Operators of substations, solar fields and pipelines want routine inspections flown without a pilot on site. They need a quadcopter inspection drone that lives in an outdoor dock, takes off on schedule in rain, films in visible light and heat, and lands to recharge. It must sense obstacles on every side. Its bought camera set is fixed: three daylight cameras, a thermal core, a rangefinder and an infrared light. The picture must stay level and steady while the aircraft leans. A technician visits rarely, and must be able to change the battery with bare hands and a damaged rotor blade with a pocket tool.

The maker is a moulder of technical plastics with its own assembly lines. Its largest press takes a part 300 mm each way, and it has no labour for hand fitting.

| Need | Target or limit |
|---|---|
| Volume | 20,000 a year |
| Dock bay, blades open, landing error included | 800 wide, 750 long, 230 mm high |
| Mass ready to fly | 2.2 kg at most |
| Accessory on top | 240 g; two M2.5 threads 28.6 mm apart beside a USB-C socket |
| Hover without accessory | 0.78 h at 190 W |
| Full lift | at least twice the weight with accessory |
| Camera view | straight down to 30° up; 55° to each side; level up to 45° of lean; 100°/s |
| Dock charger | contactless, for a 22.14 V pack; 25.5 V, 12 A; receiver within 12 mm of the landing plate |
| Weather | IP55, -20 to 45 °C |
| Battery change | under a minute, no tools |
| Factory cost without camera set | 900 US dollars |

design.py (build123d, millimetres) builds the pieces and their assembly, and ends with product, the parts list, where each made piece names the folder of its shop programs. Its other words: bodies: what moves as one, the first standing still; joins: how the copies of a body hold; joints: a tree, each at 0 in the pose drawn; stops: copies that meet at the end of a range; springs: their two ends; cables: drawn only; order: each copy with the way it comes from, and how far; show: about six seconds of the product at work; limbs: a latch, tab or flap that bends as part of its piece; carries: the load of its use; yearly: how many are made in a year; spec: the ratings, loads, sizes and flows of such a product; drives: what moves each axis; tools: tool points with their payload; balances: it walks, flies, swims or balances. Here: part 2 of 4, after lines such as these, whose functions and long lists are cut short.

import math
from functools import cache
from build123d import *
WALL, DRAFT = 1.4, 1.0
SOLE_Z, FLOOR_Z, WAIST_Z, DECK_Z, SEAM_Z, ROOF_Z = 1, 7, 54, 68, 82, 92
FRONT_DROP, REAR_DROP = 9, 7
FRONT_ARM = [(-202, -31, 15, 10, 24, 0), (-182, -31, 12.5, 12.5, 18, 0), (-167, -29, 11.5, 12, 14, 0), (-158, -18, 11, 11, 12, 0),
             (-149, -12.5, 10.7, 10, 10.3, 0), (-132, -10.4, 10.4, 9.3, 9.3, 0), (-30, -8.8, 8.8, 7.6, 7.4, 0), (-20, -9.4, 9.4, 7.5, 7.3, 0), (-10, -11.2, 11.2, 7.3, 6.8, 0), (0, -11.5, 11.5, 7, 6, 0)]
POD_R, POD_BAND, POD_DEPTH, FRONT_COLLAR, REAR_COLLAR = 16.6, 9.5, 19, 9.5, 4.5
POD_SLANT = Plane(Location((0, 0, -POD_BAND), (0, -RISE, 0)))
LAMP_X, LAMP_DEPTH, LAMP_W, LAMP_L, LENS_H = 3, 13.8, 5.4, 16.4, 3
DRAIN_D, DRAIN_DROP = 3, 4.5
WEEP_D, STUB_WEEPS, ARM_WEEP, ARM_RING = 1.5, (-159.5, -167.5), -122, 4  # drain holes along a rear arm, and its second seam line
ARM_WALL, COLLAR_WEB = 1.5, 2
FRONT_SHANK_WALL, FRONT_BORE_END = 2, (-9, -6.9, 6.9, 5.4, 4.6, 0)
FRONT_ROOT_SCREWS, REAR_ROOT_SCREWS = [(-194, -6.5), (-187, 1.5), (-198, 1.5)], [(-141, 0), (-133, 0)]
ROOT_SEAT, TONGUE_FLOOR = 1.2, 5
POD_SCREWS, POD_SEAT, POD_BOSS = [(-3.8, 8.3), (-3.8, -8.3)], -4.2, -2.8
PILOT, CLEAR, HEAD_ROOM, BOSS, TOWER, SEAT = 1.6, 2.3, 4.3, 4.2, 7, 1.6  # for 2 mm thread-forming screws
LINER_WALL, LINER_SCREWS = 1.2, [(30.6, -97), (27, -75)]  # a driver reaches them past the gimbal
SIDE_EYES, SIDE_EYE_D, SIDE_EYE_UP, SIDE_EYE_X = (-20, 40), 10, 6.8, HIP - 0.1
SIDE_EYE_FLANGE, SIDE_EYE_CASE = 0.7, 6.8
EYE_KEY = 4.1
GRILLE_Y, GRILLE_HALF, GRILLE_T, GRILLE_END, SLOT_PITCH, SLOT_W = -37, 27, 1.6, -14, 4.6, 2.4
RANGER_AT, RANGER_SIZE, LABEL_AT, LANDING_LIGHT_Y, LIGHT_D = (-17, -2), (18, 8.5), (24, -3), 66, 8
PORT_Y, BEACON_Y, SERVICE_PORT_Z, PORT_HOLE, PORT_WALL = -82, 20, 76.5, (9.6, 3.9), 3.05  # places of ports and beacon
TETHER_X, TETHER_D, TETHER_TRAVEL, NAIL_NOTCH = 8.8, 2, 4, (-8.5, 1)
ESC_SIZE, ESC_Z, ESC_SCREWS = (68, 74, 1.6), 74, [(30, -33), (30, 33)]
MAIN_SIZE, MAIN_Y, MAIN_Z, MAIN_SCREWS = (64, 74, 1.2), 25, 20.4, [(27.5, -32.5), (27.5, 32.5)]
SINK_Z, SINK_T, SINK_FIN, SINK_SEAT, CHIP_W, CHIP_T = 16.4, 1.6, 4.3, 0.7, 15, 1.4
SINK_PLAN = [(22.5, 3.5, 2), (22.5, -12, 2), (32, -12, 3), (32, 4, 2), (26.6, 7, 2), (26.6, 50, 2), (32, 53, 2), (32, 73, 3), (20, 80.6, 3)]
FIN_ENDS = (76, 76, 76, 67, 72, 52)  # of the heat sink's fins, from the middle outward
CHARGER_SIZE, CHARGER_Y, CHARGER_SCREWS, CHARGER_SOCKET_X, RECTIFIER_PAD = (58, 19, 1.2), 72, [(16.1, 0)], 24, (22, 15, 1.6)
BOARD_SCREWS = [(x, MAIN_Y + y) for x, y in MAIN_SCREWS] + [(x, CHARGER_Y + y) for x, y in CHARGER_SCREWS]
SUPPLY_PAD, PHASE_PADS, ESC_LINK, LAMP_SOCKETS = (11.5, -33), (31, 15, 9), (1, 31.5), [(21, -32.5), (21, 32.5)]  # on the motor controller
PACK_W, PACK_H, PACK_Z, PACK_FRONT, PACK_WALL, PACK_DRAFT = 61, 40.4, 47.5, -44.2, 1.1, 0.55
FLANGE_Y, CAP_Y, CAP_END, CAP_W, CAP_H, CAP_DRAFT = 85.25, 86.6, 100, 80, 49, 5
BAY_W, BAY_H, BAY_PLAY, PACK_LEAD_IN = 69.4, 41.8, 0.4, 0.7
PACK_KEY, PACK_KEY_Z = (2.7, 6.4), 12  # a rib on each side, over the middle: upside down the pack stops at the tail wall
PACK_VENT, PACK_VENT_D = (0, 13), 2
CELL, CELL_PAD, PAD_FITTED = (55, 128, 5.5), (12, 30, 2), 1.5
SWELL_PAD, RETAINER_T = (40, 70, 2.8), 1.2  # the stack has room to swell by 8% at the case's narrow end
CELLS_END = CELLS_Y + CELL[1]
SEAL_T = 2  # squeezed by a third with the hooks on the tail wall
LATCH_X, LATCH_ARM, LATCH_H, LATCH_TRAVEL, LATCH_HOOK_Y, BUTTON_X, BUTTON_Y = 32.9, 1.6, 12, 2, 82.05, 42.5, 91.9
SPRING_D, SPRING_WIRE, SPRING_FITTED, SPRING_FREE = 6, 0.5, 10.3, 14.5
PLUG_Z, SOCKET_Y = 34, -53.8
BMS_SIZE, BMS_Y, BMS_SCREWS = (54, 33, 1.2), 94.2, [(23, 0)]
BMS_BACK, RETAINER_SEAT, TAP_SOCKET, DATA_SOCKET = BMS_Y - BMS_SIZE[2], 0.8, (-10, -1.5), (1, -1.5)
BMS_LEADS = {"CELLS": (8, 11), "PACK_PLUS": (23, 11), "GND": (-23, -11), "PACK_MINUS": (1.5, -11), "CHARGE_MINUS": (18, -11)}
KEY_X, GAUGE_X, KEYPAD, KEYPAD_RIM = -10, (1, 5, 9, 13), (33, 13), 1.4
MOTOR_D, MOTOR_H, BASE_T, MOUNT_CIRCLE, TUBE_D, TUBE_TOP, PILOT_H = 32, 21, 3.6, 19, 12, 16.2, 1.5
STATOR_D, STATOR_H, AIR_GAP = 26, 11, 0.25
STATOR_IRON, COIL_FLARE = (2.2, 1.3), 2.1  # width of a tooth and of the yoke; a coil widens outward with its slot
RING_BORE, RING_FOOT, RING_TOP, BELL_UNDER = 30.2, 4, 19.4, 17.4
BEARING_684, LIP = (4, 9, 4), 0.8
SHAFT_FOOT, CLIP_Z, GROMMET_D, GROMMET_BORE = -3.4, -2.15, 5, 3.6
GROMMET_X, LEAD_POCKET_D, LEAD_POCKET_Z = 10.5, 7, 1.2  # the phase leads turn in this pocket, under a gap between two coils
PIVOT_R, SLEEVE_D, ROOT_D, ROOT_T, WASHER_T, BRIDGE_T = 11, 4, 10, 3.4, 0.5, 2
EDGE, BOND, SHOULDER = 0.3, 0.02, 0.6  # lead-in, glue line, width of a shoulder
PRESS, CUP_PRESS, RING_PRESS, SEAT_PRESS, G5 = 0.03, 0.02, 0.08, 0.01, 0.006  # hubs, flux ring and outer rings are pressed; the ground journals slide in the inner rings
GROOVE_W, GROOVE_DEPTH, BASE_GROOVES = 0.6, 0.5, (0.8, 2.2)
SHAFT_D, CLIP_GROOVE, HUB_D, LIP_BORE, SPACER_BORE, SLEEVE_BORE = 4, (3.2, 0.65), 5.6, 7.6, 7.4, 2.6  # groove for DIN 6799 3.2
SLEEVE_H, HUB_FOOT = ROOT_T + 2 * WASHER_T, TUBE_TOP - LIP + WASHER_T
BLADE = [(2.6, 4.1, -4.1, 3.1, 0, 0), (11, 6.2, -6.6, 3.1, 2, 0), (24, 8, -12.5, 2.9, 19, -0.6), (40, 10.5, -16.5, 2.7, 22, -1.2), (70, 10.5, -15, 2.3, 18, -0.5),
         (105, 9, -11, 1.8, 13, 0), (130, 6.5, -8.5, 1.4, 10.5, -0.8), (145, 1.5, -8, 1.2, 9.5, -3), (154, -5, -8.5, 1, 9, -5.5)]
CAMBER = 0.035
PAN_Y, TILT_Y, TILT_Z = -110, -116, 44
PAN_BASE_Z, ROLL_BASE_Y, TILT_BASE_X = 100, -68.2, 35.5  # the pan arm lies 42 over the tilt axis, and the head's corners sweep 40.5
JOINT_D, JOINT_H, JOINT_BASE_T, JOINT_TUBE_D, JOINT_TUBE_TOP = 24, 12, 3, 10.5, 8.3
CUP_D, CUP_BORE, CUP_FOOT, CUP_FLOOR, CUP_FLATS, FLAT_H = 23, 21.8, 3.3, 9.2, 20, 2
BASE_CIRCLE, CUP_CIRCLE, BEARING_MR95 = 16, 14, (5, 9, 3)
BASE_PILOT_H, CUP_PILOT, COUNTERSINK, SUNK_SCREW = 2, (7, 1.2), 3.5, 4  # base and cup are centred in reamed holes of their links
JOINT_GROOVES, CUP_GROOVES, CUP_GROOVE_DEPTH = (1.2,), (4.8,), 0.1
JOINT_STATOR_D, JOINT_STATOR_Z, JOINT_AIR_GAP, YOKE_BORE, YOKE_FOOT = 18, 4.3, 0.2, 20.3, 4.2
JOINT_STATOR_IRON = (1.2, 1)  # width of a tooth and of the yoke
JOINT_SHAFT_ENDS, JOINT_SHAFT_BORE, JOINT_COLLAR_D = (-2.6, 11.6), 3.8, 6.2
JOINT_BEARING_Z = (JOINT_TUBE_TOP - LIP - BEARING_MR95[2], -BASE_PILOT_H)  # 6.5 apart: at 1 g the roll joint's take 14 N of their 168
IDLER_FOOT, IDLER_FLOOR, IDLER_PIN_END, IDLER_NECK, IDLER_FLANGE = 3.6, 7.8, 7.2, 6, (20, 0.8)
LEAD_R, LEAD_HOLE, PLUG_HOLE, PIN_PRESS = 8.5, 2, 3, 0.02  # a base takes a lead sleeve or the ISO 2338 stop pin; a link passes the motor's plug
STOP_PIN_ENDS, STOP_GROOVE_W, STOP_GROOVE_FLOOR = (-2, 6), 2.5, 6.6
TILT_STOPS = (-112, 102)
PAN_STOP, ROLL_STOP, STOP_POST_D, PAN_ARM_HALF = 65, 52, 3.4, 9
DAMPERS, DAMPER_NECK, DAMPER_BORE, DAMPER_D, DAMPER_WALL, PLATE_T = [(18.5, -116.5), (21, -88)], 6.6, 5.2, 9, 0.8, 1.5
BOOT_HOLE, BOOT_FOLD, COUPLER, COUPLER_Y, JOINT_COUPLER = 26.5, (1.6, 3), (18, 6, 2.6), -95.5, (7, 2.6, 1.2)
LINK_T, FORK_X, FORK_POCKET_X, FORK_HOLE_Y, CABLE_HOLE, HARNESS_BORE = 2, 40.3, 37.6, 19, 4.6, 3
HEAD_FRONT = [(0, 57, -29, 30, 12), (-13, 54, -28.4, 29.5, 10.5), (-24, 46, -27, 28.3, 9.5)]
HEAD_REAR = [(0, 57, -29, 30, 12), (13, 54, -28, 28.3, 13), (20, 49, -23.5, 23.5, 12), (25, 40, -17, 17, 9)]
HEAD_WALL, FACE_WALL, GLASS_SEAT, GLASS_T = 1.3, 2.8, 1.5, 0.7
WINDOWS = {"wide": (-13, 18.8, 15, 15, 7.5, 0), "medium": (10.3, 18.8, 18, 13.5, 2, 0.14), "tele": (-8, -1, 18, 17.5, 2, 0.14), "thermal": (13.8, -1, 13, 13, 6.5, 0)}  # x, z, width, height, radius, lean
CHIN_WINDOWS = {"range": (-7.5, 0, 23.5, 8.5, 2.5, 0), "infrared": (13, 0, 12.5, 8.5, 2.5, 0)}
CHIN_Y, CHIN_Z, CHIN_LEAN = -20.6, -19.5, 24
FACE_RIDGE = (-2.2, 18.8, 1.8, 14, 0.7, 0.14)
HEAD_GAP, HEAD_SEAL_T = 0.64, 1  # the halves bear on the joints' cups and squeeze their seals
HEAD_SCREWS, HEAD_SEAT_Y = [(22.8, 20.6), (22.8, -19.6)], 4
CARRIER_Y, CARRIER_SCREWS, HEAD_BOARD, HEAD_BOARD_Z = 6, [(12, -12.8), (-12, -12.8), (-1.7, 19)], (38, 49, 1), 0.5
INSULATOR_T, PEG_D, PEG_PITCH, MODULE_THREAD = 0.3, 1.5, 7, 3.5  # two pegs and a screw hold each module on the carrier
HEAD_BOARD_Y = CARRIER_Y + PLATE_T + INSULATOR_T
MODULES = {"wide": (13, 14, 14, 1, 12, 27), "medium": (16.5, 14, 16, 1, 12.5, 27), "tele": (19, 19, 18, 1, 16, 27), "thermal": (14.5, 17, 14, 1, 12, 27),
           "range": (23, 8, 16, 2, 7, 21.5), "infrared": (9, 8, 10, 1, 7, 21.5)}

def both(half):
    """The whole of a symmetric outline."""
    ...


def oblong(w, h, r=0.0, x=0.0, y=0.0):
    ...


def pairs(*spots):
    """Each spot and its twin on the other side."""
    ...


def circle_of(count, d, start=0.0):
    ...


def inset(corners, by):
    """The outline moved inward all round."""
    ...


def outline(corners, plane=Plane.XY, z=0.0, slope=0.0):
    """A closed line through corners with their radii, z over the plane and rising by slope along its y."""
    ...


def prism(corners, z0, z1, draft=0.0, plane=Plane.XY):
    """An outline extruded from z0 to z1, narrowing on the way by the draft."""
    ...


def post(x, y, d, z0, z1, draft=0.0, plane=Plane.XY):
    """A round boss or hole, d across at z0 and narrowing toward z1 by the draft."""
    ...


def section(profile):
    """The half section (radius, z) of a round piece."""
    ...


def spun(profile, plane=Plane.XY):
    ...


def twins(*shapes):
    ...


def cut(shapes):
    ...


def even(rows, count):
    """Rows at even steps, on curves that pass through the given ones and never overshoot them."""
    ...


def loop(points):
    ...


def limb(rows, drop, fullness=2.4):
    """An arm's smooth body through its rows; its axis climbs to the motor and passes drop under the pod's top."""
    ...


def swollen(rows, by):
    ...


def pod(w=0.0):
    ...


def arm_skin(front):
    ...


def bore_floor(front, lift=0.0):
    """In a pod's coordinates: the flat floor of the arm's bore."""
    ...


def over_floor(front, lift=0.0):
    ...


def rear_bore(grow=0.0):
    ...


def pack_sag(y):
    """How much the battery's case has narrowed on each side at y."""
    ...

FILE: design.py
@cache
def make_port_cover():
    """Lifted at its nail notch and drawn out, it swings aside on its barbed tether."""
    r, barb = TETHER_D / 2 - 0.1, -PORT_WALL - TETHER_TRAVEL
    with BuildPart() as cover:
        add([prism(oblong(22, 8, 3), 0, 0.6), prism(oblong(22, 8, 3), 0.6, 2.4, 20)])
        add([prism(oblong(8.8, 3, 1.4), 0, -1.6), prism(oblong(8.8, 3, 1.4), -1.6, -2.4, 25)])  # squeezed 15% in a USB-C mouth, 8.34 x 2.56
        add(spun([(0, 0), (r, 0), (r, barb), (r + 0.55, barb), (r + 0.55, barb - 0.4), (r - 0.3, barb - 2), (0, barb - 2)], Plane((TETHER_X, 0, 0))))
        cut(prism(oblong(6, 10, 0, NAIL_NOTCH[0] - 3), -1, NAIL_NOTCH[1]))
    return cover.part


# ---------------------------------------------------------------- Arms
@cache
def arm_bore(front, grow=0.0):
    if not front:
        return rear_bore(grow)
    walls = [(row, ARM_WALL if row[0] < -150 else FRONT_SHANK_WALL) for row in FRONT_ARM if row[0] < -100]
    rows = [(x, y0 + w + (1.3 if -170 < x < -150 else 0), y1 - w, under - 1.1 * w, over - 1.1 * w, mid) for (x, y0, y1, under, over, mid), w in walls]
    return limb(swollen([*rows, FRONT_BORE_END], grow), FRONT_DROP) & over_floor(True, -grow)


@cache
def pod_room(front, grow=0.0):
    """The bowl's inside, which is drawn out square to the arm."""
    rim, way = Vector(0, 0, -(FRONT_COLLAR if front else REAR_COLLAR)), POD_SLANT.z_dir
    r = POD_R - ARM_WALL + grow
    core = Solid.make_loft([Wire.make_circle(r + more, Plane(rim + way * along)) for along, more in ((3, -0.05), (-22, -0.6))], True)
    return (pod(ARM_WALL - grow) & core) - [post(x, y, 6.6 - 2 * grow, POD_BOSS - grow, -15, -DRAFT, POD_SLANT) for x, y in POD_SCREWS]


def arm_pins(front, grow=0.0, long=9):
    """Screw seats and the lamp's window, all on the underside."""
    seats = [(x, y, -ROOT_SEAT, bore_floor(front)) for x, y in (FRONT_ROOT_SCREWS if front else REAR_ROOT_SCREWS)] + [(x, y, POD_SEAT, POD_SLANT) for x, y in POD_SCREWS]
    pins = [post(x, y, HEAD_ROOM - 0.2 + 2 * grow, z + grow, z - long, -0.6, plane) + post(x, y, CLEAR + 2 * grow, z - 1, z + 2, plane=plane) for x, y, z, plane in seats]
    holes = ((-166, 3, DRAIN_D, 3), (-183, -15, DRAIN_D, 7.5)) if front else ((ARM_WEEP, 0, WEEP_D, 3),)
    drains = [post(x, y, d + 2 * grow, z, -long, -0.6, bore_floor(front)) for x, y, d, z in holes]
    return [*pins, *drains, prism(inset(oblong(LAMP_W, LAMP_L, 2.5, LAMP_X), 0.12 - grow), -LAMP_DEPTH + 7, -LAMP_DEPTH - long, -1, POD_SLANT)]


@cache
def arm(front):
    with BuildPart() as shell:
        add(arm_skin(front))
        cut(arm_bore(front))
        cut(pod_room(front))
        cut(arm_pins(front))
    return shell.part


def mirrored(shape):
    with BuildPart() as twin:
        add(shape)
        mirror(about=Plane.XZ, mode=Mode.REPLACE)
    return twin.part


def make_front_left_arm():
    return arm(True)


def make_front_right_arm():
    return mirrored(arm(True))


def make_rear_left_arm():
    return arm(False)


def make_rear_right_arm():
    return mirrored(arm(False))


def collar(height, drilled):
    """The band of a pod, which carries the motor."""
    with BuildPart() as band:
        revolve(section([(TUBE_D / 2 + 0.05, 0), (POD_R - 0.2, 0, 0.4), (POD_R, -height), (POD_R - ARM_WALL, -height), (POD_R - ARM_WALL - 0.15, -COLLAR_WEB, 0.5), (TUBE_D / 2 + 0.05, -COLLAR_WEB)]), Axis.Z)
        for turn in (-80, -25, 25, 80):  # ribs with tabs that centre it in the bowl
            add([prism(oblong(2.6, 1.4, 0, 14.4), -1, -height + 0.2, DRAFT).rotate(Axis.Z, turn), prism(oblong(1.5, 1.1, 0, 14.1), -height + 1, -height - 1.2, DRAFT).rotate(Axis.Z, turn)])
        add([prism(oblong(6.8, 4.3, 2.1, x + 0.7, y), -COLLAR_WEB + 0.2, -18, 0.6) & prism(oblong(60, 60), POD_BOSS, 30, plane=POD_SLANT) for x, y in POD_SCREWS])
        cut([post(x, y, 2.7, 1, -COLLAR_WEB - 0.1) for x, y in circle_of(3, MOUNT_CIRCLE, 60)] + [post(GROMMET_X, 0, GROMMET_D, 1, -COLLAR_WEB - 0.1)])
        if drilled:
            cut([drill_hole(PILOT, 6, Plane(POD_SLANT.location * Location((x, y, POD_BOSS), (180, 0, 0)))) for x, y in POD_SCREWS])
            if height == FRONT_COLLAR:
                cut(post(0, -DRAIN_DROP, DRAIN_D, 12, 18, plane=Plane.YZ))  # drain
    return band.part


def drill_hole(d, depth, plane):
    """A blind hole down from the plane, with the drill's point at its depth."""
    return spun([(0, 0.5), (d / 2, 0.5), (d / 2, 0.3 * d - depth), (0, -depth)], plane)


@cache
def make_front_collar(drilled=True):
    return collar(FRONT_COLLAR, drilled)


@cache
def make_rear_collar(drilled=True):
    return collar(REAR_COLLAR, drilled)


@cache
def make_lamp_lens():
    plan = inset(oblong(LAMP_W, LAMP_L, 2.5), 0.04)
    with BuildPart() as lens:
        add(prism(plan, 0, LENS_H, 1))
        cut(prism(inset(plan, 1.15), LENS_H, 1.3, 2))
    return lens.part


def board(size, *holes, r=2.0):
    """A bare board; each set of holes is a diameter and its places."""
    with BuildPart() as blank:
        with BuildSketch():
            RectangleRounded(size[0], size[1], r)
            for d, places in holes:
                with Locations(*places):
                    Circle(d / 2, mode=Mode.SUBTRACT)
        extrude(amount=size[2])
    return blank.part


@cache
def make_lamp_board():
    return board((LAMP_W - 0.6, LAMP_L - 0.8, 0.8), r=2.2)


def make_motor_controller():
    x, y, pitch = PHASE_PADS
    return board(ESC_SIZE, (2.2, pairs(*ESC_SCREWS)), (3, pairs(SUPPLY_PAD)), (1.6, pairs(*[(x, row * y + k * pitch) for row in (1, -1) for k in (-1, 0, 1)])))


def make_main_board():
    return board(MAIN_SIZE, (2.2, pairs(*MAIN_SCREWS)))


def make_charger_board():
    return board(CHARGER_SIZE, (2.2, pairs(*CHARGER_SCREWS)), r=1)


def make_battery_board():
    return board(BMS_SIZE, (2.2, pairs(*BMS_SCREWS)), (3, BMS_LEADS.values()))


def head_sheet(thick):
    return board((*HEAD_BOARD[:2], thick), (1.8, [(-x, z - HEAD_BOARD_Z) for x, z in CARRIER_SCREWS]), r=3)


def make_head_board():
    return head_sheet(HEAD_BOARD[2])


def make_board_insulator():
    return head_sheet(INSULATOR_T)


@cache
def make_heat_sink():
    """Processor and rectifier lie on its back, and the charging coil on the tips of its fins."""
    front = SINK_PLAN[0][1] + 1
    with BuildPart() as sink:
        add(prism(both(SINK_PLAN), 0, SINK_T, 2))
        add(twins(*[prism(oblong(1.8, end - front, 0.85, (k + 0.5) * SLOT_PITCH, (end + front) / 2), 0, -SINK_FIN, 3) for k, end in enumerate(FIN_ENDS)]))
        add([post(x, y, 5.4, MAIN_Z - SINK_Z, SINK_T, -3) for x, y in pairs(*BOARD_SCREWS)])
        add([post(x, y, 5, -SINK_SEAT, 0, -10) for x, y in pairs(*BOARD_SCREWS)])
        cut([post(x, y, 2.5, -SINK_SEAT, MAIN_Z - SINK_Z, -3) for x, y in pairs(*BOARD_SCREWS)])
    return sink.part


# ---------------------------------------------------------------- Rotor motors and propellers
def grooves(r, heights, width=GROOVE_W, depth=GROOVE_DEPTH):
    return [p for z in heights for p in ((r, z), (r - depth, z), (r - depth, z + width), (r, z + width))]


def ring_profile(bore, d, z0, z1, edge=0.0):
    if not edge:
        return [(bore / 2, z0), (d / 2, z0), (d / 2, z1), (bore / 2, z1)]
    return [(bore / 2, z0), (d / 2 - edge, z0), (d / 2, z0 + edge), (d / 2, z1 - edge), (d / 2 - edge, z1), (bore / 2, z1)]


def disc(d, high):
    with BuildPart() as piece:
        with BuildSketch():
            Circle(d / 2)
        extrude(amount=high)
    return piece.part


def turned(profile):
    with BuildPart() as piece:
        revolve(section(profile), Axis.Z)
    return piece.part

@cache
def make_motor_base():
    r, tube, seat, step = MOTOR_D / 2, TUBE_D / 2 - BOND, (BEARING_684[1] - SEAT_PRESS) / 2, TUBE_TOP - STATOR_H
    with BuildPart() as base:
        revolve(section([(seat + EDGE, -PILOT_H), (tube - EDGE, -PILOT_H), (tube, EDGE - PILOT_H), (tube, 0), (r, 0), *grooves(r, BASE_GROOVES), (r, BASE_T), (tube + SHOULDER, BASE_T), (tube + SHOULDER, step), (tube, step),
                         (tube, TUBE_TOP - EDGE), (tube - EDGE, TUBE_TOP), (LIP_BORE / 2, TUBE_TOP), (LIP_BORE / 2, TUBE_TOP - LIP), (seat, TUBE_TOP - LIP), (seat, EDGE - PILOT_H)]), Axis.Z)  # seat of two 684 bearings, 9 N7
        with Locations((0, 0, BASE_T)):
            with PolarLocations(MOUNT_CIRCLE / 2, 3, 60):
                Hole(2.5 / 2)
            with Locations((GROMMET_X, 0)):
                CounterBoreHole(GROMMET_D / 2, LEAD_POCKET_D / 2, BASE_T - LEAD_POCKET_Z)  # phase leads
    return base.part


@cache
def make_motor_bell():
    r, spigot, bore = MOTOR_D / 2, (RING_BORE + RING_PRESS) / 2, (SHAFT_D - PRESS) / 2
    with BuildPart() as bell:
        revolve(section([(bore, HUB_FOOT), (HUB_D / 2, HUB_FOOT), (HUB_D / 2, BELL_UNDER), (spigot - EDGE, BELL_UNDER), (spigot, BELL_UNDER + EDGE), (spigot, RING_TOP), *grooves(r, (RING_TOP,))[1:],
                         (r, MOTOR_H - EDGE), (r - EDGE, MOTOR_H), (bore, MOTOR_H)]), Axis.Z)
        with Locations((0, 0, MOTOR_H)), PolarLocations(PIVOT_R, 2):
            Hole(2.5 / 2)
    return bell.part


@cache
def make_lead_grommet():
    bore, r, under, over = GROMMET_BORE / 2, GROMMET_D / 2 + 0.03, -COLLAR_WEB, LEAD_POCKET_Z
    return turned([(bore, under - 0.8), (r + 0.8, under - 0.8), (r + 0.8, under), (r, under), (r, over), (r + 0.4, over), (r, over + 0.7), (bore + 0.08, over + 0.7)])


@cache
def make_flux_ring():
    return turned(ring_profile(RING_BORE, MOTOR_D, RING_FOOT, RING_TOP, 0.3))


@cache
def make_motor_shaft():
    r = (SHAFT_D - G5) / 2
    return turned([(0, SHAFT_FOOT), (r - EDGE, SHAFT_FOOT), (r, SHAFT_FOOT + EDGE), *grooves(r, (CLIP_Z,), CLIP_GROOVE[1], r - CLIP_GROOVE[0] / 2), (r, MOTOR_H - EDGE), (r - EDGE, MOTOR_H), (0, MOTOR_H)])


@cache
def make_bearing_spacer():
    return turned(ring_profile(SPACER_BORE, BEARING_684[1] - 0.1, BEARING_684[2] - PILOT_H, TUBE_TOP - LIP - BEARING_684[2], 0.2))


def stator(bore, d, foot, high, turns, tooth, yoke, flare=0.0):
    """Twelve wound teeth on a stack of insulated 0.2 electrical steel."""
    long, wide = (d - bore) / 2 - 2.3, bore / 4 + 0.3
    with BuildPart() as core:
        with BuildSketch(Plane.XY.offset(foot)):
            Circle(d / 2)
            Circle(d / 2 - 0.8, mode=Mode.SUBTRACT)
            with PolarLocations(d / 2, 12, 15):
                Rectangle(3, 1.2, mode=Mode.SUBTRACT)
            Circle(bore / 2 + yoke)
            with PolarLocations((bore + d) / 4, 12):
                Rectangle((d - bore) / 2 - 0.8, tooth)
            Circle(bore / 2, mode=Mode.SUBTRACT)
        extrude(amount=high)
        with BuildSketch(Plane.XY.offset(foot - turns)), PolarLocations((bore + d) / 4 + 0.15, 12):
            Polygon((-long / 2, wide / 2), (-long / 2, -wide / 2), (long / 2, -(wide + flare) / 2), (long / 2, (wide + flare) / 2), align=None)
        extrude(amount=high + 2 * turns)
    return core.part


def magnet_ring(bore, d, foot, high):
    """Fourteen poles."""
    with BuildPart() as ring:
        with BuildSketch(Plane.XY.offset(foot)):
            Circle(d / 2)
            Circle(bore / 2, mode=Mode.SUBTRACT)
            with PolarLocations(bore / 2, 14):
                Rectangle(d - bore - 1.2, 0.8, mode=Mode.SUBTRACT)
        extrude(amount=high)
    return ring.part


@cache
def make_motor_stator():
    foot = TUBE_TOP - STATOR_H
    with BuildPart() as core:
        add(stator(TUBE_D, STATOR_D, foot, STATOR_H, 0.8, *STATOR_IRON, COIL_FLARE))
        cut(post(0, 0, TUBE_D + 2 * EDGE, foot, foot + 2 * EDGE, 45))  # lead-in
    return core.part


@cache
def make_motor_magnets():
    return magnet_ring(STATOR_D + 2 * AIR_GAP, RING_BORE - 0.06, TUBE_TOP - STATOR_H - 0.5, BELL_UNDER - TUBE_TOP + STATOR_H + 0.5)


@cache
def make_outer_ring(size):
    return turned(ring_profile(size[0] + 0.32 * (size[1] - size[0]) + 0.04, size[1], 0, size[2], 0.15))


@cache
def make_inner_ring(size):
    return turned(ring_profile(size[0], size[0] + 0.32 * (size[1] - size[0]), 0, size[2]))


@cache
def make_shaft_clip():
    with BuildPart() as clip:
        with BuildSketch():
            Circle(3.5)
            Circle(1.6, mode=Mode.SUBTRACT)
            Polygon((0, -1.2), (4, -1.8), (4, 1.8), (0, 1.2), align=None, mode=Mode.SUBTRACT)
        extrude(amount=0.6)
    return clip.part


def blade_point(row, c, s=0.0):
    """On a section: c runs from -1 at the trailing edge to 1 at the leading edge, s from -1 under to 1 over the camber line."""
    x, lead, trail, thick, pitch, z = row
    y = (lead + trail + c * (lead - trail)) / 2
    camber = CAMBER * (lead - trail) * min(pitch / 10, 1)
    return x, y, z + y * math.tan(math.radians(pitch)) + camber * (1 - c * c) + thick / 2 * s * (1 + 0.25 * c)


def blade_rows():
    return even(BLADE, 30)


@cache
def make_blade_ccw():
    with BuildPart() as blade:
        add(Solid.make_loft([loop([blade_point(row, c, s * (1 + 0.25 * c * c)) for c, s in circle_of(16, 2, 90)]) for row in blade_rows()]))
        cut([post(0, 0, ROOT_D + 0.4, way * ROOT_T / 2, way * ROOT_T).rotate(Axis.Z, 150) for way in (1, -1)])  # flat seats for the washers
        revolve(section([(0, -ROOT_T / 2), (ROOT_D / 2, -ROOT_T / 2), (ROOT_D / 2, ROOT_T / 2), (0, ROOT_T / 2)]).rotate(Axis.Z, 150), Axis.Z)
        Hole(SLEEVE_D / 2 + 0.08)
    return blade.part


@cache
def make_blade_cw():
    return mirrored(make_blade_ccw())


@cache
def make_pivot_sleeve():
    return turned(ring_profile(SLEEVE_BORE, SLEEVE_D, 0, SLEEVE_H, 0.15))


@cache
def make_hub_bridge():
    with BuildPart() as bridge:
        with BuildSketch():
            SlotCenterToCenter(2 * PIVOT_R, ROOT_D)
            with PolarLocations(PIVOT_R, 2):
                Circle(2.7 / 2, mode=Mode.SUBTRACT)
        extrude(amount=BRIDGE_T)
    return bridge.part


@cache
def make_washer(bore=4.3, d=9):
    return turned(ring_profile(bore, d, 0, WASHER_T))


# ---------------------------------------------------------------- Gimbal
def base_rim():
    return [(JOINT_D / 2, 0), *grooves(JOINT_D / 2, JOINT_GROOVES), (JOINT_D / 2, JOINT_BASE_T)]


def joint_base(profile, lead_hole_d):
    with BuildPart() as base:
        revolve(section(profile), Axis.Z)
        with Locations((0, 0, JOINT_BASE_T)), PolarLocations(BASE_CIRCLE / 2, 3, 60):
            Hole(1.6 / 2)
        with Locations((LEAD_R, 0, JOINT_BASE_T)):
            Hole(lead_hole_d / 2)
    return base.part


@cache
def make_joint_base():
    tube, seat, foot, top = JOINT_TUBE_D / 2 - BOND, (BEARING_MR95[1] - SEAT_PRESS) / 2, -BASE_PILOT_H, JOINT_TUBE_TOP  # seat of two MR95 bearings, 9 N7
    return joint_base([(seat + EDGE, foot), (tube - EDGE, foot), (tube, foot + EDGE), (tube, 0), *base_rim(), (tube + SHOULDER, JOINT_BASE_T), (tube + SHOULDER, JOINT_STATOR_Z), (tube, JOINT_STATOR_Z),
                       (tube, top - EDGE), (tube - EDGE, top), (LIP_BORE / 2, top), (LIP_BORE / 2, top - LIP), (seat, top - LIP), (seat, foot + EDGE)], LEAD_HOLE)


@cache
def make_idler_base():
    bore = IDLER_NECK / 2
    return joint_base([(bore + EDGE, 0), *base_rim(), (bore, JOINT_BASE_T), (bore, EDGE)], LEAD_HOLE - PIN_PRESS)


def cup_rim(foot):
    r = CUP_D / 2
    return [(r, foot), *grooves(r, CUP_GROOVES, depth=CUP_GROOVE_DEPTH), (r, JOINT_H - EDGE), (r - EDGE, JOINT_H)]


def cup_inside(top):
    """The shaft is pressed in against the lip."""
    bore, lip, seat = (BEARING_MR95[0] - CUP_PRESS) / 2, JOINT_SHAFT_BORE / 2, CUP_BORE / 2
    return [(lip, top), (lip, JOINT_SHAFT_ENDS[1]), (bore, JOINT_SHAFT_ENDS[1]), (bore, CUP_FLOOR), (seat, CUP_FLOOR), (seat, CUP_FOOT + EDGE), (seat + EDGE, CUP_FOOT)]


def cup_pilot():
    r, top = CUP_PILOT[0] / 2 - BOND, JOINT_H + CUP_PILOT[1]
    return [(r, JOINT_H), (r, top - EDGE), (r - EDGE, top)]


def cup_flats():
    """They drive the head."""
    return twins(prism(oblong(4, CUP_D, 0, CUP_FLATS / 2 + 2), JOINT_H - FLAT_H, JOINT_H))


@cache
def make_joint_cup():
    with BuildPart() as cup:
        revolve(section([*cup_rim(CUP_FOOT), *cup_pilot(), *cup_inside(JOINT_H + CUP_PILOT[1])]), Axis.Z)
        with Locations((0, 0, JOINT_H)), PolarLocations(CUP_CIRCLE / 2, 3, 60):
            Hole(1.6 / 2)
    return cup.part


@cache
def make_tilt_cup():
    """Its floor has no screw holes, since it shuts the head."""
    with BuildPart() as cup:
        revolve(section([*cup_rim(CUP_FOOT), *cup_inside(JOINT_H)]), Axis.Z)
        cut(cup_flats())
    return cup.part


def stop_groove():
    """The angles of the middles of its ends."""
    play = math.degrees((STOP_GROOVE_W - LEAD_HOLE) / 2 / LEAD_R)
    return TILT_STOPS[0] + play, TILT_STOPS[1] - play


@cache
def make_idler_cup():
    """A blind seat for one MR95 bearing; the ends of the groove meet the stop pin before the head can pinch the harness."""
    seat, shoulder, (start, end) = (BEARING_MR95[1] - SEAT_PRESS) / 2, IDLER_FOOT + BEARING_MR95[2], stop_groove()
    with BuildPart() as cup:
        revolve(section([*cup_rim(IDLER_FOOT), (0, JOINT_H), (0, IDLER_FLOOR), (LIP_BORE / 2, IDLER_FLOOR), (LIP_BORE / 2, shoulder), (seat, shoulder), (seat, IDLER_FOOT + EDGE), (seat + EDGE, IDLER_FOOT)]), Axis.Z)
        cut(cup_flats())
        with BuildSketch(Plane.XY.offset(IDLER_FOOT)):
            SlotArc(Edge.make_circle(LEAD_R, start_angle=start, end_angle=end), STOP_GROOVE_W)
        extrude(amount=STOP_GROOVE_FLOOR - IDLER_FOOT, mode=Mode.SUBTRACT)
    return cup.part


def idler_pin_line(journal):
    """From the tip to the flange: journal, neck, and the pilot that sits in the fork."""
    neck, pilot, flange = IDLER_NECK / 2 - BOND, JOINT_TUBE_D / 2 - BOND, TILT_BASE_X - FORK_POCKET_X
    return [(journal - EDGE, IDLER_PIN_END), (journal, IDLER_PIN_END - EDGE), (journal, JOINT_BASE_T), (neck, JOINT_BASE_T - 0.5), (neck, -0.2),
            (pilot - EDGE, -0.2), (pilot, -0.2 - EDGE), (pilot, flange), (IDLER_FLANGE[0] / 2, flange)]


@cache
def make_idler_pin():
    """The bearing slides on it, which takes up the tolerance of the head's width."""
    line = idler_pin_line((BEARING_MR95[0] - G5) / 2)
    r, back = line[-1][0], line[-1][1] - IDLER_FLANGE[1]
    with BuildPart() as pin:
        revolve(section([(0, IDLER_PIN_END), *line, (r, back), (0, back)]), Axis.Z)
        with PolarLocations(BASE_CIRCLE / 2, 3, 60):
            Hole(1.8 / 2)
    return pin.part


@cache
def make_joint_shaft():
    """Its head bears on one inner ring, and the cup's wave washer on the other."""
    r, neck, (foot, top) = (BEARING_MR95[0] - G5) / 2, JOINT_BEARING_Z[1], JOINT_SHAFT_ENDS
    bore, head = JOINT_SHAFT_BORE / 2, JOINT_COLLAR_D / 2
    return turned([(bore, foot), (head, foot), (head, neck), (r, neck), (r, top - EDGE), (r - EDGE, top), (bore, top)])


@cache
def make_joint_spacer():
    return turned(ring_profile(SPACER_BORE, BEARING_MR95[1] - 0.1, JOINT_BEARING_Z[1] + BEARING_MR95[2], JOINT_BEARING_Z[0], 0.1))


@cache
def make_joint_collar():
    return turned(ring_profile(BEARING_MR95[0] + 0.1, JOINT_COLLAR_D, JOINT_TUBE_TOP - LIP, CUP_FLOOR - WASHER_T, 0.1))


@cache
def make_joint_yoke():
    """The back iron of a gimbal motor's magnets."""
    return turned(ring_profile(YOKE_BORE, CUP_BORE - 2 * BOND, YOKE_FOOT, CUP_FLOOR, 0.2))


def make_stop_pin():
    r, long = LEAD_HOLE / 2, STOP_PIN_ENDS[1] - STOP_PIN_ENDS[0]
    return turned([(0, 0), (r - 0.2, 0), (r, 0.2), (r, long - 0.2), (r - 0.2, long), (0, long)])


@cache
def make_shaft_sealant():
    """Pots the harness in the cup's end of a hollow shaft; it twists in the rest."""
    return disc(JOINT_SHAFT_BORE, 2)


@cache
def make_lead_sleeve():
    return turned(ring_profile(1.7, 1.9, JOINT_BASE_T - 5.5, JOINT_BASE_T))


@cache
def make_harness_grommet():
    """Slotted, so that it goes round the harness once this is threaded."""
    r, bore = CABLE_HOLE / 2 - BOND, HARNESS_BORE / 2
    with BuildPart() as grommet:
        revolve(section([(bore, -PLATE_T), (r, -PLATE_T), (r, 0), (r + 0.9, 0), (r + 0.9, 0.9), (bore + EDGE, 0.9), (bore, 0.9 - EDGE)]), Axis.Z)
        with Locations((0, r)):
            Box(1, 2 * r, 4, mode=Mode.SUBTRACT)
    return grommet.part


@cache
def make_pan_boot():
    """A soft fold from the pan motor's base to the liner, which shuts the hull over the gimbal; a bead in its cuff snaps into the base's groove."""
    neck, grip, under, fold, cuff = BOOT_HOLE / 2, JOINT_D / 2 - 0.25, ROOF_Z - LINER_WALL + 0.2, ROOF_Z + BOOT_FOLD[1], PAN_BASE_Z - JOINT_BASE_T + 0.6
    return turned([(neck - 0.7, under - 1), (neck - 0.1, under - 1), (neck + 0.4, under), (neck, under), (neck, ROOF_Z), (neck + 1, ROOF_Z), (neck + 1, ROOF_Z + 0.6), (neck - 0.1, ROOF_Z + 0.8), (neck + BOOT_FOLD[0], fold),
                   (grip + 1.2, cuff), (grip + 1.2, PAN_BASE_Z - 0.4), (grip, PAN_BASE_Z - 0.4), *reversed(grooves(grip, [PAN_BASE_Z - JOINT_GROOVES[0] - GROOVE_W], depth=0.4)),
                   (grip, cuff), (neck + BOOT_FOLD[0] - 0.8, fold), (neck - 0.7, ROOF_Z + 1)])


@cache
def make_joint_stator():
    return stator(JOINT_TUBE_D, JOINT_STATOR_D, JOINT_STATOR_Z, JOINT_TUBE_TOP - JOINT_STATOR_Z, 0.5, *JOINT_STATOR_IRON)


@cache
def make_joint_magnets():
    return magnet_ring(JOINT_STATOR_D + 2 * JOINT_AIR_GAP, YOKE_BORE - 0.06, YOKE_FOOT, CUP_FLOOR - YOKE_FOOT)


@cache
def make_hall_ring():
    with BuildPart() as ring:
        revolve(section(ring_profile(12, 20.2, JOINT_BASE_T, JOINT_BASE_T + 0.3)), Axis.Z)
        with Locations((LEAD_R, 0, JOINT_BASE_T)):
            Hole(0.7)
        with Locations((0, 0, JOINT_BASE_T + 0.5)), PolarLocations(9, 2, -45, 180):
            Box(1.6, 2, 0.5)
    return ring.part


def damper_ball(foot, r):
    """A bulge from one flange of a damper to the other."""
    low, high = ROOF_Z + 0.7, PAN_BASE_Z - 0.7
    return [(foot, low), (r + 0.4 * (r - foot), (low + high) / 2, 4), (foot, high)]


@cache
def make_damper():
    """A hollow ball of 50 Shore A, 2.7 N/mm: on four of them and the boot, the gimbal bounces at 34 Hz, under the rotors' 60 to 100. Its solid foot shuts the liner's hole."""
    neck, bore, under, over = DAMPER_NECK / 2, DAMPER_BORE / 2, ROOF_Z - LINER_WALL, PAN_BASE_Z + PLATE_T
    ends = [[(mouth, barb + 1.4 * way), (neck - 0.1, barb + 1.4 * way), (neck + 0.7, barb + 0.4 * way), (neck + 0.7, barb), (neck, barb), (neck, seat), (neck + 0.7, seat), (neck + 0.7, seat - 0.5 * way)]
            for mouth, barb, seat, way in ((0, under, ROOF_Z, -1), (bore, over, PAN_BASE_Z, 1))]
    hollow = damper_ball(bore, DAMPER_D / 2 - DAMPER_WALL)
    return turned([*ends[0], *damper_ball(neck, DAMPER_D / 2), *reversed(ends[1]), *reversed(hollow), (0, hollow[0][1])])


@cache
def make_damper_plate():
    with BuildPart() as plate:
        extrude(Face(outline(both([(18.5, -122.6, 4), (24.2, -118.7, 3), (24.2, -111, 4), (19, -101, 5), (26.5, -93, 4), (26.5, -82.5, 5), (16, -82.5, 4), (9, -91, 5)]))), PLATE_T, dir=(0, 0, 1))
        with Locations(*pairs(*DAMPERS)):
            Hole(DAMPER_NECK / 2)
        with Locations((0, PAN_Y)):
            Hole(JOINT_TUBE_D / 2)
            with Locations(*circle_of(3, BASE_CIRCLE, 30)):
                Hole(1.8 / 2)
            with Locations((0, LEAD_R)):
                Hole(PLUG_HOLE / 2)
    return plate.part


def slab(profile, half, edge, lean):
    """A side profile (y, z) extruded across, with its edges bevelled."""
    return prism(profile, edge - half, half - edge, plane=Plane.YZ) + twins(prism(profile, half - edge, half, lean, Plane.YZ))


def pan_arm_line():
    """The pan arm's inner face (y, z), from the roll motor up to the pan motor."""
    under = PAN_BASE_Z - JOINT_H - LINK_T
    return [(ROLL_BASE_Y, TILT_Z - 7), (ROLL_BASE_Y, 61), (-85.3, under), (PAN_Y + 9, under)]


def pan_arm_slot(grow=0.0):
    """The harness changes here from the pan arm's inner face to its back."""
    return prism(inset(oblong(CABLE_HOLE + 0.6, 8, 2.5, 0, 63), -grow), 74, 63, 3, Plane.XZ)


def roll_stop():
    """A rib under the pan arm's shoulder, which the fork's upper edge meets."""
    y = ROLL_BASE_Y - JOINT_H - LINK_T / 2
    fork = prism(fork_side(45), -50, 50, plane=Plane.YZ).moved(Location((0, TILT_Y, TILT_Z), (0, -ROLL_STOP, 0)))
    rib = prism(oblong(2.6, 5, 0.6, PAN_ARM_HALF - 2.5, y), PAN_BASE_Z - JOINT_H - 1, TILT_Z + 25, 1.5)
    return (rib & prism([(y + 1, z) for y, z in pan_arm_line()], -20, 20, plane=Plane.YZ)) - fork


def sunk_hole(place):
    """For a countersunk M1.6 screw."""
    return spun([(0, 0.2), (COUNTERSINK / 2 + 0.2, 0.2), (0.9, 0.9 - COUNTERSINK / 2), (0.9, -4), (0, -4)], Plane(place))


@cache
def make_pan_arm(drilled=True):
    foot, knee, shoulder, tip = pan_arm_line()
    top, back = PAN_BASE_Z - JOINT_H, ROLL_BASE_Y + LINK_T
    with BuildPart() as link:
        add(slab([foot, (*knee, 6), (*shoulder, 4), tip, (tip[0], top), (tip[0] + 3.5, top), (tip[0] + 5, top + 0.5), (shoulder[0] + 2.6, top + 0.5, 6), (back + 1.6, 62, 9), (back + 1.6, foot[1] + 1), (back - 0.4, foot[1])], PAN_ARM_HALF, 1, 25))
        add([post(0, PAN_Y, JOINT_D, top - LINK_T, top), post(0, TILT_Z, JOINT_D, -ROLL_BASE_Y, -back, plane=Plane.XZ), *twins(roll_stop())])
        cut([pan_arm_slot(), prism(oblong(12, 42, 2, 0, TILT_Z + 6), -back, 60, -3, Plane.XZ)])  # the harness lies in the channel of its back
        cut(prism(oblong(JOINT_D, 4, 0, 0, TILT_Z), -back, 60, -3, Plane.XZ))  # room for a screw and the motor's lead
        if drilled:
            cut([post(0, PAN_Y, CUP_PILOT[0], 80, 90), post(0, TILT_Z, JOINT_TUBE_D, 60, 70, plane=Plane.XZ), post(0, 0, PLUG_HOLE, 1, -4, plane=Plane(lead_hole(1)))])
            cut([sunk_hole(place) for place in joint_screws(0, True)] + [post(0, 0, 1.8, 1, -4, plane=Plane(place)) for place in joint_screws(1, False)])
    return link.part


def joint_places():
    """Pan, roll and tilt motor and the idler; z runs from the base to the cup."""
    return [Plane(at, x, z).location for at, x, z in (((0, PAN_Y, PAN_BASE_Z), (0, 1, 0), (0, 0, -1)), ((0, ROLL_BASE_Y, TILT_Z), (1, 0, 0), (0, -1, 0)),
                                                      ((TILT_BASE_X, TILT_Y, TILT_Z), (0, 1, 0), (-1, 0, 0)), ((-TILT_BASE_X, TILT_Y, TILT_Z), (0, 1, 0), (1, 0, 0)))]


def behind_base(k, x, y):
    """A place on the far face of the link that carries a joint's base."""
    grip = (PLATE_T, LINK_T, FORK_POCKET_X - TILT_BASE_X)[min(k, 2)]
    return joint_places()[k] * Location((x, y, -grip), (180, 0, 0))


def lead_hole(k):
    return behind_base(k, LEAD_R, 0)


def joint_screws(k, cup):
    """The three screws that hold a joint's cup or base on its link."""
    if cup:
        return [joint_places()[k] * Pos(x, y, JOINT_H + LINK_T) for x, y in circle_of(3, CUP_CIRCLE, 60)]
    return [behind_base(k, x, y) for x, y in circle_of(3, BASE_CIRCLE, 60)]


def fork_side(end, r=0.0):
    """The fork from the side (y, z), round at the tilt axis."""
    half, lean = JOINT_D / 2, math.tan(math.radians(1.2))
    return [(-half, -half + half * lean, half - 0.2), (end, -half - end * lean, r), (end, half + end * lean, r), (-half, half - half * lean, half - 0.2)]


@cache
def make_fork(machined=True):
    back, here = ROLL_BASE_Y - JOINT_H - TILT_Y, Pos(0, -TILT_Y, -TILT_Z)
    plan = both([(26, back - LINK_T, 6), (TILT_BASE_X - 1.1, 25, 6), (TILT_BASE_X - 0.25, -13), (FORK_X, -13), (FORK_X, 26.5, 6), (28.5, back, 8)])
    with BuildPart() as fork:
        add(prism(plan, -15, 15))
        add(prism(fork_side(40), -50, 50, plane=Plane.YZ), mode=Mode.INTERSECT)
        cut(twins(prism(inset(fork_side(24.4, 4), 1.3), FORK_X, FORK_POCKET_X, 3, Plane.YZ)))
        cut(post(FORK_HOLE_Y, 0, CABLE_HOLE + 0.35, 39, 33, 2, Plane.YZ))
        if machined:
            cut(prism(oblong(2 * TILT_BASE_X, JOINT_D + 2), -15, 15))  # seats of the tilt motor and the idler
            cut([post(0, 0, JOINT_TUBE_D, -FORK_X, FORK_X, plane=Plane.YZ), post(0, 0, CUP_PILOT[0], -30, -40, plane=Plane.XZ), post(0, 0, PLUG_HOLE, 1, -4, plane=Plane(here * lead_hole(2)))])
            cut([post(0, 0, 1.8, 1, -4, plane=Plane(here * place)) for place in joint_screws(2, False) + joint_screws(3, False)])
            cut([post(0, 0, LEAD_HOLE + 0.1, 1, -4, plane=Plane(here * lead_hole(3))), *[sunk_hole(here * place) for place in joint_screws(1, True)]])
    return fork.part


@cache
def make_fork_cap():
    side = fork_side(24.4, 4)
    with BuildPart() as cap:
        add([prism(inset(side, 0.1), 0, 0.5), prism(inset(side, 0.1), 0.5, 1.3, 35)])
        add(prism(inset(side, 1.36), 0, -0.8, 3) - prism(inset(side, 2.4), 0, -0.8))
    return cap.part


def chin_plane():
    lean = math.radians(CHIN_LEAN)
    return Plane((0, CHIN_Y, CHIN_Z), (1, 0, 0), (0, -math.cos(lean), -math.sin(lean)))


def head_form(front, w=0.0, face=0.0):
    """Half of the head, w inside its skin and face inside its end."""
    rows = HEAD_FRONT if front else HEAD_REAR
    rings = [outline(inset(oblong(wide, top - low, r, 0, (top + low) / 2), w * (1.2 if k == 2 and not front else 1)), Plane.XZ, math.copysign(face, y) * (k == len(rows) - 1) - y) for k, (y, wide, low, top, r) in enumerate(rows)]
    form = Solid.make_loft(rings, True)
    return form - prism(oblong(80, 60), -face, 20, plane=chin_plane()) if front else form


def cup_seat(grow=0.0):
    """The split bore, with two flats, that grips the cup of a tilt joint."""
    flat, d = TILT_BASE_X - JOINT_H + FLAT_H - grow, CUP_D + 2 * grow
    return post(0, 0, d, flat, 32, plane=Plane.YZ) + (post(0, 0, d, 22, flat, plane=Plane.YZ) & prism(oblong(80, CUP_FLATS + 2 * grow), -15, 15))


def screw_wells(grow=0.0):
    return [post(x, z, 3.4 + 2 * grow, grow - HEAD_SEAT_Y, -30, -1.5, Plane.XZ) for x, z in pairs(*HEAD_SCREWS)]


def head_shell(front):
    way = 1 if front else -1
    pads = [prism(oblong(12, 28, 1, x), -way, 30 * way, -1.5, Plane.XZ) for x in (30.2, -30.2)]
    bosses = [post(x, z, 5.2 if front else 6, -way, 30 * way, -1.5, Plane.XZ) + prism(oblong(9, 14, 1, x + math.copysign(4.5, x), z), -way, 30 * way, -1.5, Plane.XZ) for x, z in pairs(*HEAD_SCREWS)]
    posts = [] if front else [post(x, z, 4.2, -HEAD_BOARD_Y - HEAD_BOARD[2], -30, -2, Plane.XZ) for x, z in CARRIER_SCREWS]
    room = head_form(front, HEAD_WALL, FACE_WALL if front else HEAD_WALL) - pads - bosses
    ribs = [prism(oblong(2, 1.8, 0.5, (k - 4.5) * 3.4, HEAD_FRONT[0][2] + 0.1), 0, (7 if front else -4), 2, Plane.XZ) for k in range(10)]
    return head_form(front) + ribs - (room - posts if posts else room) - twins(cup_seat()) - prism(oblong(80, HEAD_GAP), -40, 40)


def head_seal(way):
    """The seam's seal over (1) or under (-1) the tilt axis, with an eye round each screw."""
    _, wide, low, top, r = HEAD_FRONT[0]
    with BuildPart() as seal:
        with BuildSketch():
            with Locations((0, (top + low) / 2)):
                RectangleRounded(wide - 0.2, top - low - 0.2, r - 0.1)
                RectangleRounded(wide - 5, top - low - 5, r - 2.5, mode=Mode.SUBTRACT)
            with Locations(*pairs(*HEAD_SCREWS)):
                Circle(3.5)
                Circle(0.9, mode=Mode.SUBTRACT)
            with Locations((0, way * (CUP_D / 2 + 20))):
                Rectangle(80, 40, mode=Mode.INTERSECT)
        extrude(amount=HEAD_SEAL_T)
    return seal.part


def make_upper_head_seal():
    return head_seal(1)


def make_lower_head_seal():
    return head_seal(-1)


def window_outline(x, z, wide, high, r, lean):
    return [(u - lean * (v - z), v, corner) for u, v, corner in oblong(wide, high, r, x, z)]


def window_holes(grow=0.0):
    face = -HEAD_FRONT[-1][0]
    return ([prism(inset(window_outline(*size), 0.9 - grow), face, face - 4, 2, Plane.XZ) for size in WINDOWS.values()]
            + [prism(inset(window_outline(x, CHIN_Z + 0.6, *size), 1 - grow), face, 15, 2, Plane.XZ) for x, _, *size in CHIN_WINDOWS.values()])


@cache
def make_head_front(drilled=True):
    face = -HEAD_FRONT[-1][0]
    with BuildPart() as shell:
        add(head_shell(True))
        add(post(*WINDOWS["thermal"][:2], 20.2, face - FACE_WALL + 0.1, face + 1.2, 6, Plane.XZ))  # bezel of the thermal camera
        add(prism(window_outline(*FACE_RIDGE), face - 0.1, face + 0.8, 12, Plane.XZ))
        cut([prism(window_outline(*size), face - GLASS_SEAT, face + 2, -15, Plane.XZ) for size in WINDOWS.values()])
        cut([prism(window_outline(*size), -GLASS_SEAT, 0.5, -CHIN_LEAN - 3, chin_plane()) for size in CHIN_WINDOWS.values()])
        cut(window_holes())
        if drilled:
            cut([tapped_hole(Plane((x, 0, z), z_dir=(0, 1, 0))) for x, z in pairs(*HEAD_SCREWS)])
    return shell.part


def tapped_hole(plane):
    """M1.6, 4.8 deep."""
    return drill_hole(1.25, 6.2, plane) + post(0, 0, 1.6, 0.5, -4.8, plane=plane)


@cache
def make_head_rear(drilled=True):
    with BuildPart() as shell:
        add(head_shell(False))
        cut(screw_wells())
        if drilled:
            cut([post(x, z, 1.8, 1, -6, plane=Plane.XZ) for x, z in pairs(*HEAD_SCREWS)])
            cut([tapped_hole(Plane((x, HEAD_BOARD_Y + HEAD_BOARD[2], z), z_dir=(0, -1, 0))) for x, z in CARRIER_SCREWS])
    return shell.part


def module_spot(name):
    return WINDOWS[name][:2] if name in WINDOWS else (CHIN_WINDOWS[name][0], CHIN_Z)


@cache
def make_camera_carrier(drilled=True):
    with BuildPart() as plate:
        with BuildSketch(), Locations((0, HEAD_BOARD_Z)):
            RectangleRounded(*HEAD_BOARD[:2], 3)
        extrude(amount=PLATE_T)
        with Locations(*CARRIER_SCREWS):
            Hole(1.8 / 2)
        with Locations(*map(module_spot, MODULES)), GridLocations(PEG_PITCH, 1, 2, 1):
            Hole(PEG_D / 2)
        if drilled:
            cut([sunk_hole(Location((*module_spot(name), 0), (180, 0, 0))) for name in MODULES])
    return plate.part


def make_window(name):
    with BuildPart() as glass:
        extrude(Face(outline(inset(window_outline(0, 0, *{**WINDOWS, **CHIN_WINDOWS}[name][2:]), 0.1))), GLASS_T)
    return glass.part


def make_module(wide, high, deep, lenses, lens_d, long):
    """A camera or rangefinder: its case and its lens barrels."""
    with BuildPart() as module:
        with BuildSketch():
            RectangleRounded(wide, high, 1.5)
        extrude(amount=deep)
        with BuildSketch(), GridLocations(wide / 2, 1, lenses, 1):
            Circle(lens_d / 2)
        extrude(amount=long)
        with BuildSketch(Plane.XY.offset(long)), GridLocations(wide / 2, 1, lenses, 1):
            Circle(lens_d / 2 - 1)
        extrude(amount=-0.6, mode=Mode.SUBTRACT)
        with BuildSketch(), GridLocations(PEG_PITCH, 1, 2, 1):
            Circle(PEG_D / 2 - BOND)
        extrude(amount=EDGE - PLATE_T)
        chamfer(module.edges().group_by(Axis.Z)[0], EDGE)
        cut(post(0, 0, 1.6, 0, MODULE_THREAD))
    return module.part


# ---------------------------------------------------------------- Battery; z runs toward the tail
def pack_plane():
    return Plane((0, 0, PACK_Z), (1, 0, 0), (0, 1, 0))


def pack_tube(w, z0, z1, draft=PACK_DRAFT):
    """The battery's case with its two hollow ribs, w inside its skin, from z0 to z1."""
    case, ribs = (prism(inset(plan, w + pack_sag(z0)), z0, z1, draft) for plan in (oblong(PACK_W, PACK_H, 3.2), oblong(PACK_W + 2 * PACK_KEY[0], PACK_KEY[1], 2.4, 0, -PACK_KEY_Z)))
    return case + ribs

@cache
def make_battery_case():
    with BuildPart() as case:
        add(pack_tube(0, FLANGE_Y, PACK_FRONT + PACK_LEAD_IN))
        add(pack_tube(0, PACK_FRONT + PACK_LEAD_IN, PACK_FRONT, 45))
        add(prism(oblong(CAP_W, CAP_H, 7), FLANGE_Y, CAP_Y))
        add(pack_tube(-0.24, CAP_Y, CAP_END - WALL))  # welded to the cap, it shuts the cells off from the latches
        add([prism(oblong(50, 1.1, 0.4, 0, way * (CAP_H / 2 - WALL - 0.65)), CAP_Y, CAP_Y + 1, 5) for way in (1, -1)])  # tongues that locate the cap
        cut(pack_tube(PACK_WALL, CAP_END, PACK_FRONT + 1.2))
        cut(twins(prism(oblong(LATCH_ARM + LATCH_TRAVEL, LATCH_H + 0.3, 0, LATCH_X + (LATCH_ARM - LATCH_TRAVEL) / 2), FLANGE_Y - 1, CAP_Y + 1)))
        cut(prism(oblong(20.2, 4.2, 1, 0, PACK_Z - PLUG_Z), PACK_FRONT - 1, PACK_FRONT + 2))
    return case.part


def cap_form(w=0.0):
    return prism(inset(oblong(CAP_W, CAP_H, 7), w), CAP_Y, CAP_END - w, CAP_DRAFT)


@cache
def make_battery_cap():
    with BuildPart() as cap:
        add(cap_form())
        fillet(cap.edges().group_by(Axis.Z)[-1], 2)
        cut(cap_form(WALL))
        for y, foot in ((LATCH_H / 2 + 0.75, CAP_Y + 0.3), (LATCH_H / 4, 2 * BUTTON_Y - CAP_Y)):  # ribs guide each latch along its sides and its back
            add([prism(oblong(8, 1.1, 0, x, way * y), foot, CAP_END - 1, -0.5) & cap_form(WALL / 2) for x in (PACK_W / 2 + 4.7, -PACK_W / 2 - 4.7) for way in (1, -1)])
        cut(twins(prism(oblong(10, LATCH_H + 0.5, 0, CAP_W / 2), CAP_Y, 2 * BUTTON_Y - CAP_Y, 0.6) - cap_form(WALL)))
        cut(post(*PACK_VENT, PACK_VENT_D, CAP_END - 2, CAP_END + 1))
        add([post(x, y, BOSS, BMS_Y, CAP_END - 1, -DRAFT) for x, y in pairs(*BMS_SCREWS)])
        cut([post(x, y, PILOT, BMS_Y, CAP_END - 1) for x, y in pairs(*BMS_SCREWS)])
        cut([post(KEY_X, 0, 9.4, CAP_END - 2, CAP_END + 1), *[prism(oblong(2, 4.4, 0.9, x), CAP_END - 2, CAP_END + 1) for x in GAUGE_X]])
    return cap.part


@cache
def make_cell_retainer():
    """Presses the cells forward and shields their tabs from the board; it stands on the cap's bosses through the board."""
    foot = CELLS_END + PAD_FITTED
    with BuildPart() as retainer:
        with BuildSketch(Plane.XY.offset(foot)):
            RectangleRounded(PACK_W - 2 * PACK_WALL - 1, CELL_PAD[1], 2)
        extrude(amount=RETAINER_T)
        add([post(x, y, 6.6, BMS_BACK, foot + 1, -DRAFT) for x, y in pairs(*BMS_SCREWS)])
        cut([post(x, y, HEAD_ROOM, BMS_BACK - RETAINER_SEAT, foot, -DRAFT) for x, y in pairs(*BMS_SCREWS)])
        cut([post(x, y, CLEAR, foot, BMS_BACK) for x, y in pairs(*BMS_SCREWS)])
    return retainer.part


@cache
def make_battery_latch():
    """z is the way it slides out."""
    root, end = CAP_Y + 0.1, 2 * BUTTON_Y - CAP_Y - 0.1
    with BuildPart() as latch:
        add(prism([(LATCH_HOOK_Y - 4.5, 0), (root + 1, 0), (root + 1, LATCH_ARM), (LATCH_HOOK_Y, LATCH_ARM), (LATCH_HOOK_Y, LATCH_ARM + 1.5), (LATCH_HOOK_Y - 1, LATCH_ARM + 1.5), (LATCH_HOOK_Y - 4.5, 1.1)],
                  -LATCH_H / 2 + 0.1, LATCH_H / 2 - 0.1, plane=Plane.XZ))
        add(prism(oblong(end - root, LATCH_H, 0.6, BUTTON_Y), 0, BUTTON_X - LATCH_X, 0.6))
        chamfer(latch.edges().group_by(Axis.Z)[-1], 0.4)
        cut(post(BUTTON_Y, 0, SPRING_D + 1.6, 0, PACK_W / 2 + 0.22 + SPRING_FITTED - LATCH_X, 4))
    return latch.part


@cache
def make_latch_boot():
    """Keeps rain out of the latch's slot; its thin wall folds as the button is pressed."""
    plan, side, top = oblong(2 * (BUTTON_Y - CAP_Y) + 0.3, LATCH_H + 0.8, 0.3, BUTTON_Y), CAP_W / 2 - LATCH_X, BUTTON_X - LATCH_X
    foot = side - (CAP_END - CAP_Y) * math.tan(math.radians(CAP_DRAFT))
    with BuildPart() as boot:
        add(prism(inset(plan, -0.8), foot, top + 0.6, 7))
        cut(prism(plan, foot, top, 2))
        cut(prism([(FLANGE_Y, 0), (CAP_END, 0), (CAP_END, foot), (CAP_Y, side), (FLANGE_Y, side)], -10, 10, plane=Plane.XZ))
    return boot.part


@cache
def make_latch_spring():
    return turned(ring_profile(SPRING_D - 2 * SPRING_WIRE, SPRING_D, 0, SPRING_FITTED))


@cache
def make_keypad():
    """Power key and the four windows of the charge gauge; the board squeezes its rim by 17%."""
    with BuildPart() as pad:
        add(prism(oblong(*KEYPAD, 2), 0, -5.3, DRAFT))
        cut(prism(inset(oblong(*KEYPAD, 2), KEYPAD_RIM), -0.8, -6, -DRAFT))
        with BuildSketch(), Locations((KEY_X, 0)):
            Circle(4)
        extrude(amount=WALL + 0.5)
        with BuildSketch(), Locations((KEY_X, 0)):
            Circle(1.5)
        extrude(amount=-2.05)
        with BuildSketch(), Locations(*[(x, 0) for x in GAUGE_X]):
            RectangleRounded(2.06, 4.46, 0.9)
        extrude(amount=WALL)
    return pad.part


def make_battery_seal():
    with BuildPart() as seal:
        with BuildSketch():
            RectangleRounded(BAY_W + 7.6, BAY_H + 7, 6)
            RectangleRounded(BAY_W, BAY_H, 3, mode=Mode.SUBTRACT)
        extrude(amount=SEAL_T)
    return seal.part


@cache
def make_cell_pad():
    return block(*CELL_PAD)


@cache
def make_swell_pad():
    return block(*SWELL_PAD)


def make_pack_vent():
    return disc(7, 0.3)


@cache
def make_cell():
    with BuildPart() as cell:
        with BuildSketch(Plane.XZ):
            RectangleRounded(CELL[0], CELL[2], 1.5)
        extrude(amount=-CELL[1])
    return cell.part


# ---------------------------------------------------------------- Bought units and standard parts
def make_battery_plug():
    with BuildPart() as plug:
        add([prism(oblong(24, 7, 1), 0, -6), prism(oblong(20, 4, 1), 0, 1.2)])
        cut([prism(oblong(0.8, 4.4, 0, 3.6 * (k - 2.5)), -1, -6) for k in range(6)])
    return plug.part


def make_battery_socket():
    with BuildPart() as socket:
        Box(26, 6, 8)
        with BuildSketch():
            RectangleRounded(38, 6, 2)
            with GridLocations(32, 1, 2, 1):
                Circle(CLEAR / 2, mode=Mode.SUBTRACT)
        extrude(amount=1, both=True)
        add(prism(oblong(26.4, 9.4, 2.2), -2, -7.5, plane=Plane.XZ) - prism(oblong(24.4, 7.4, 1.2), -3, -8, plane=Plane.XZ))  # shroud
        with Locations((0, 5.4, 0)), GridLocations(3.6, 1, 6, 1):
            Box(0.7, 5, 4)
    return socket.part


@cache
def make_fisheye():
    with BuildPart() as camera:
        revolve(section([(0, -7), (2.1, -7), (2.1, -3.4), (2.22, -3.4), (4.96, -1.1), (2.6, 1.3, 4), (0, 1.3)]), Axis.Z)
        add(post(-EYE_KEY, 0, 2.66, -1.1, -1.97, 50))
    return camera.part


@cache
def make_side_camera():
    r = SIDE_EYE_D / 2 - 0.03
    with BuildPart() as camera:
        revolve(section([(0, -SIDE_EYE_FLANGE), (r, -SIDE_EYE_FLANGE), (r, 0), (4, 0), (3.2, -0.4), (1.5, 0.2, 3), (0, 0.2)]), Axis.Z)
        add(prism(oblong(SIDE_EYE_CASE, SIDE_EYE_CASE, 1), -SIDE_EYE_FLANGE, -7.5))
    return camera.part


def make_ranger():
    with BuildPart() as unit:
        add([prism(inset(oblong(*RANGER_SIZE, 4.2), 0.1), 0, WALL), prism(inset(oblong(*RANGER_SIZE, 1), -1.5), WALL, 5)])
    return unit.part


@cache
def make_light():
    return turned([(0, -4), (5, -4), (5, -WALL), (LIGHT_D / 2, -WALL), (LIGHT_D / 2, 0.4), (2, 1.8, 3), (0, 1.8)])
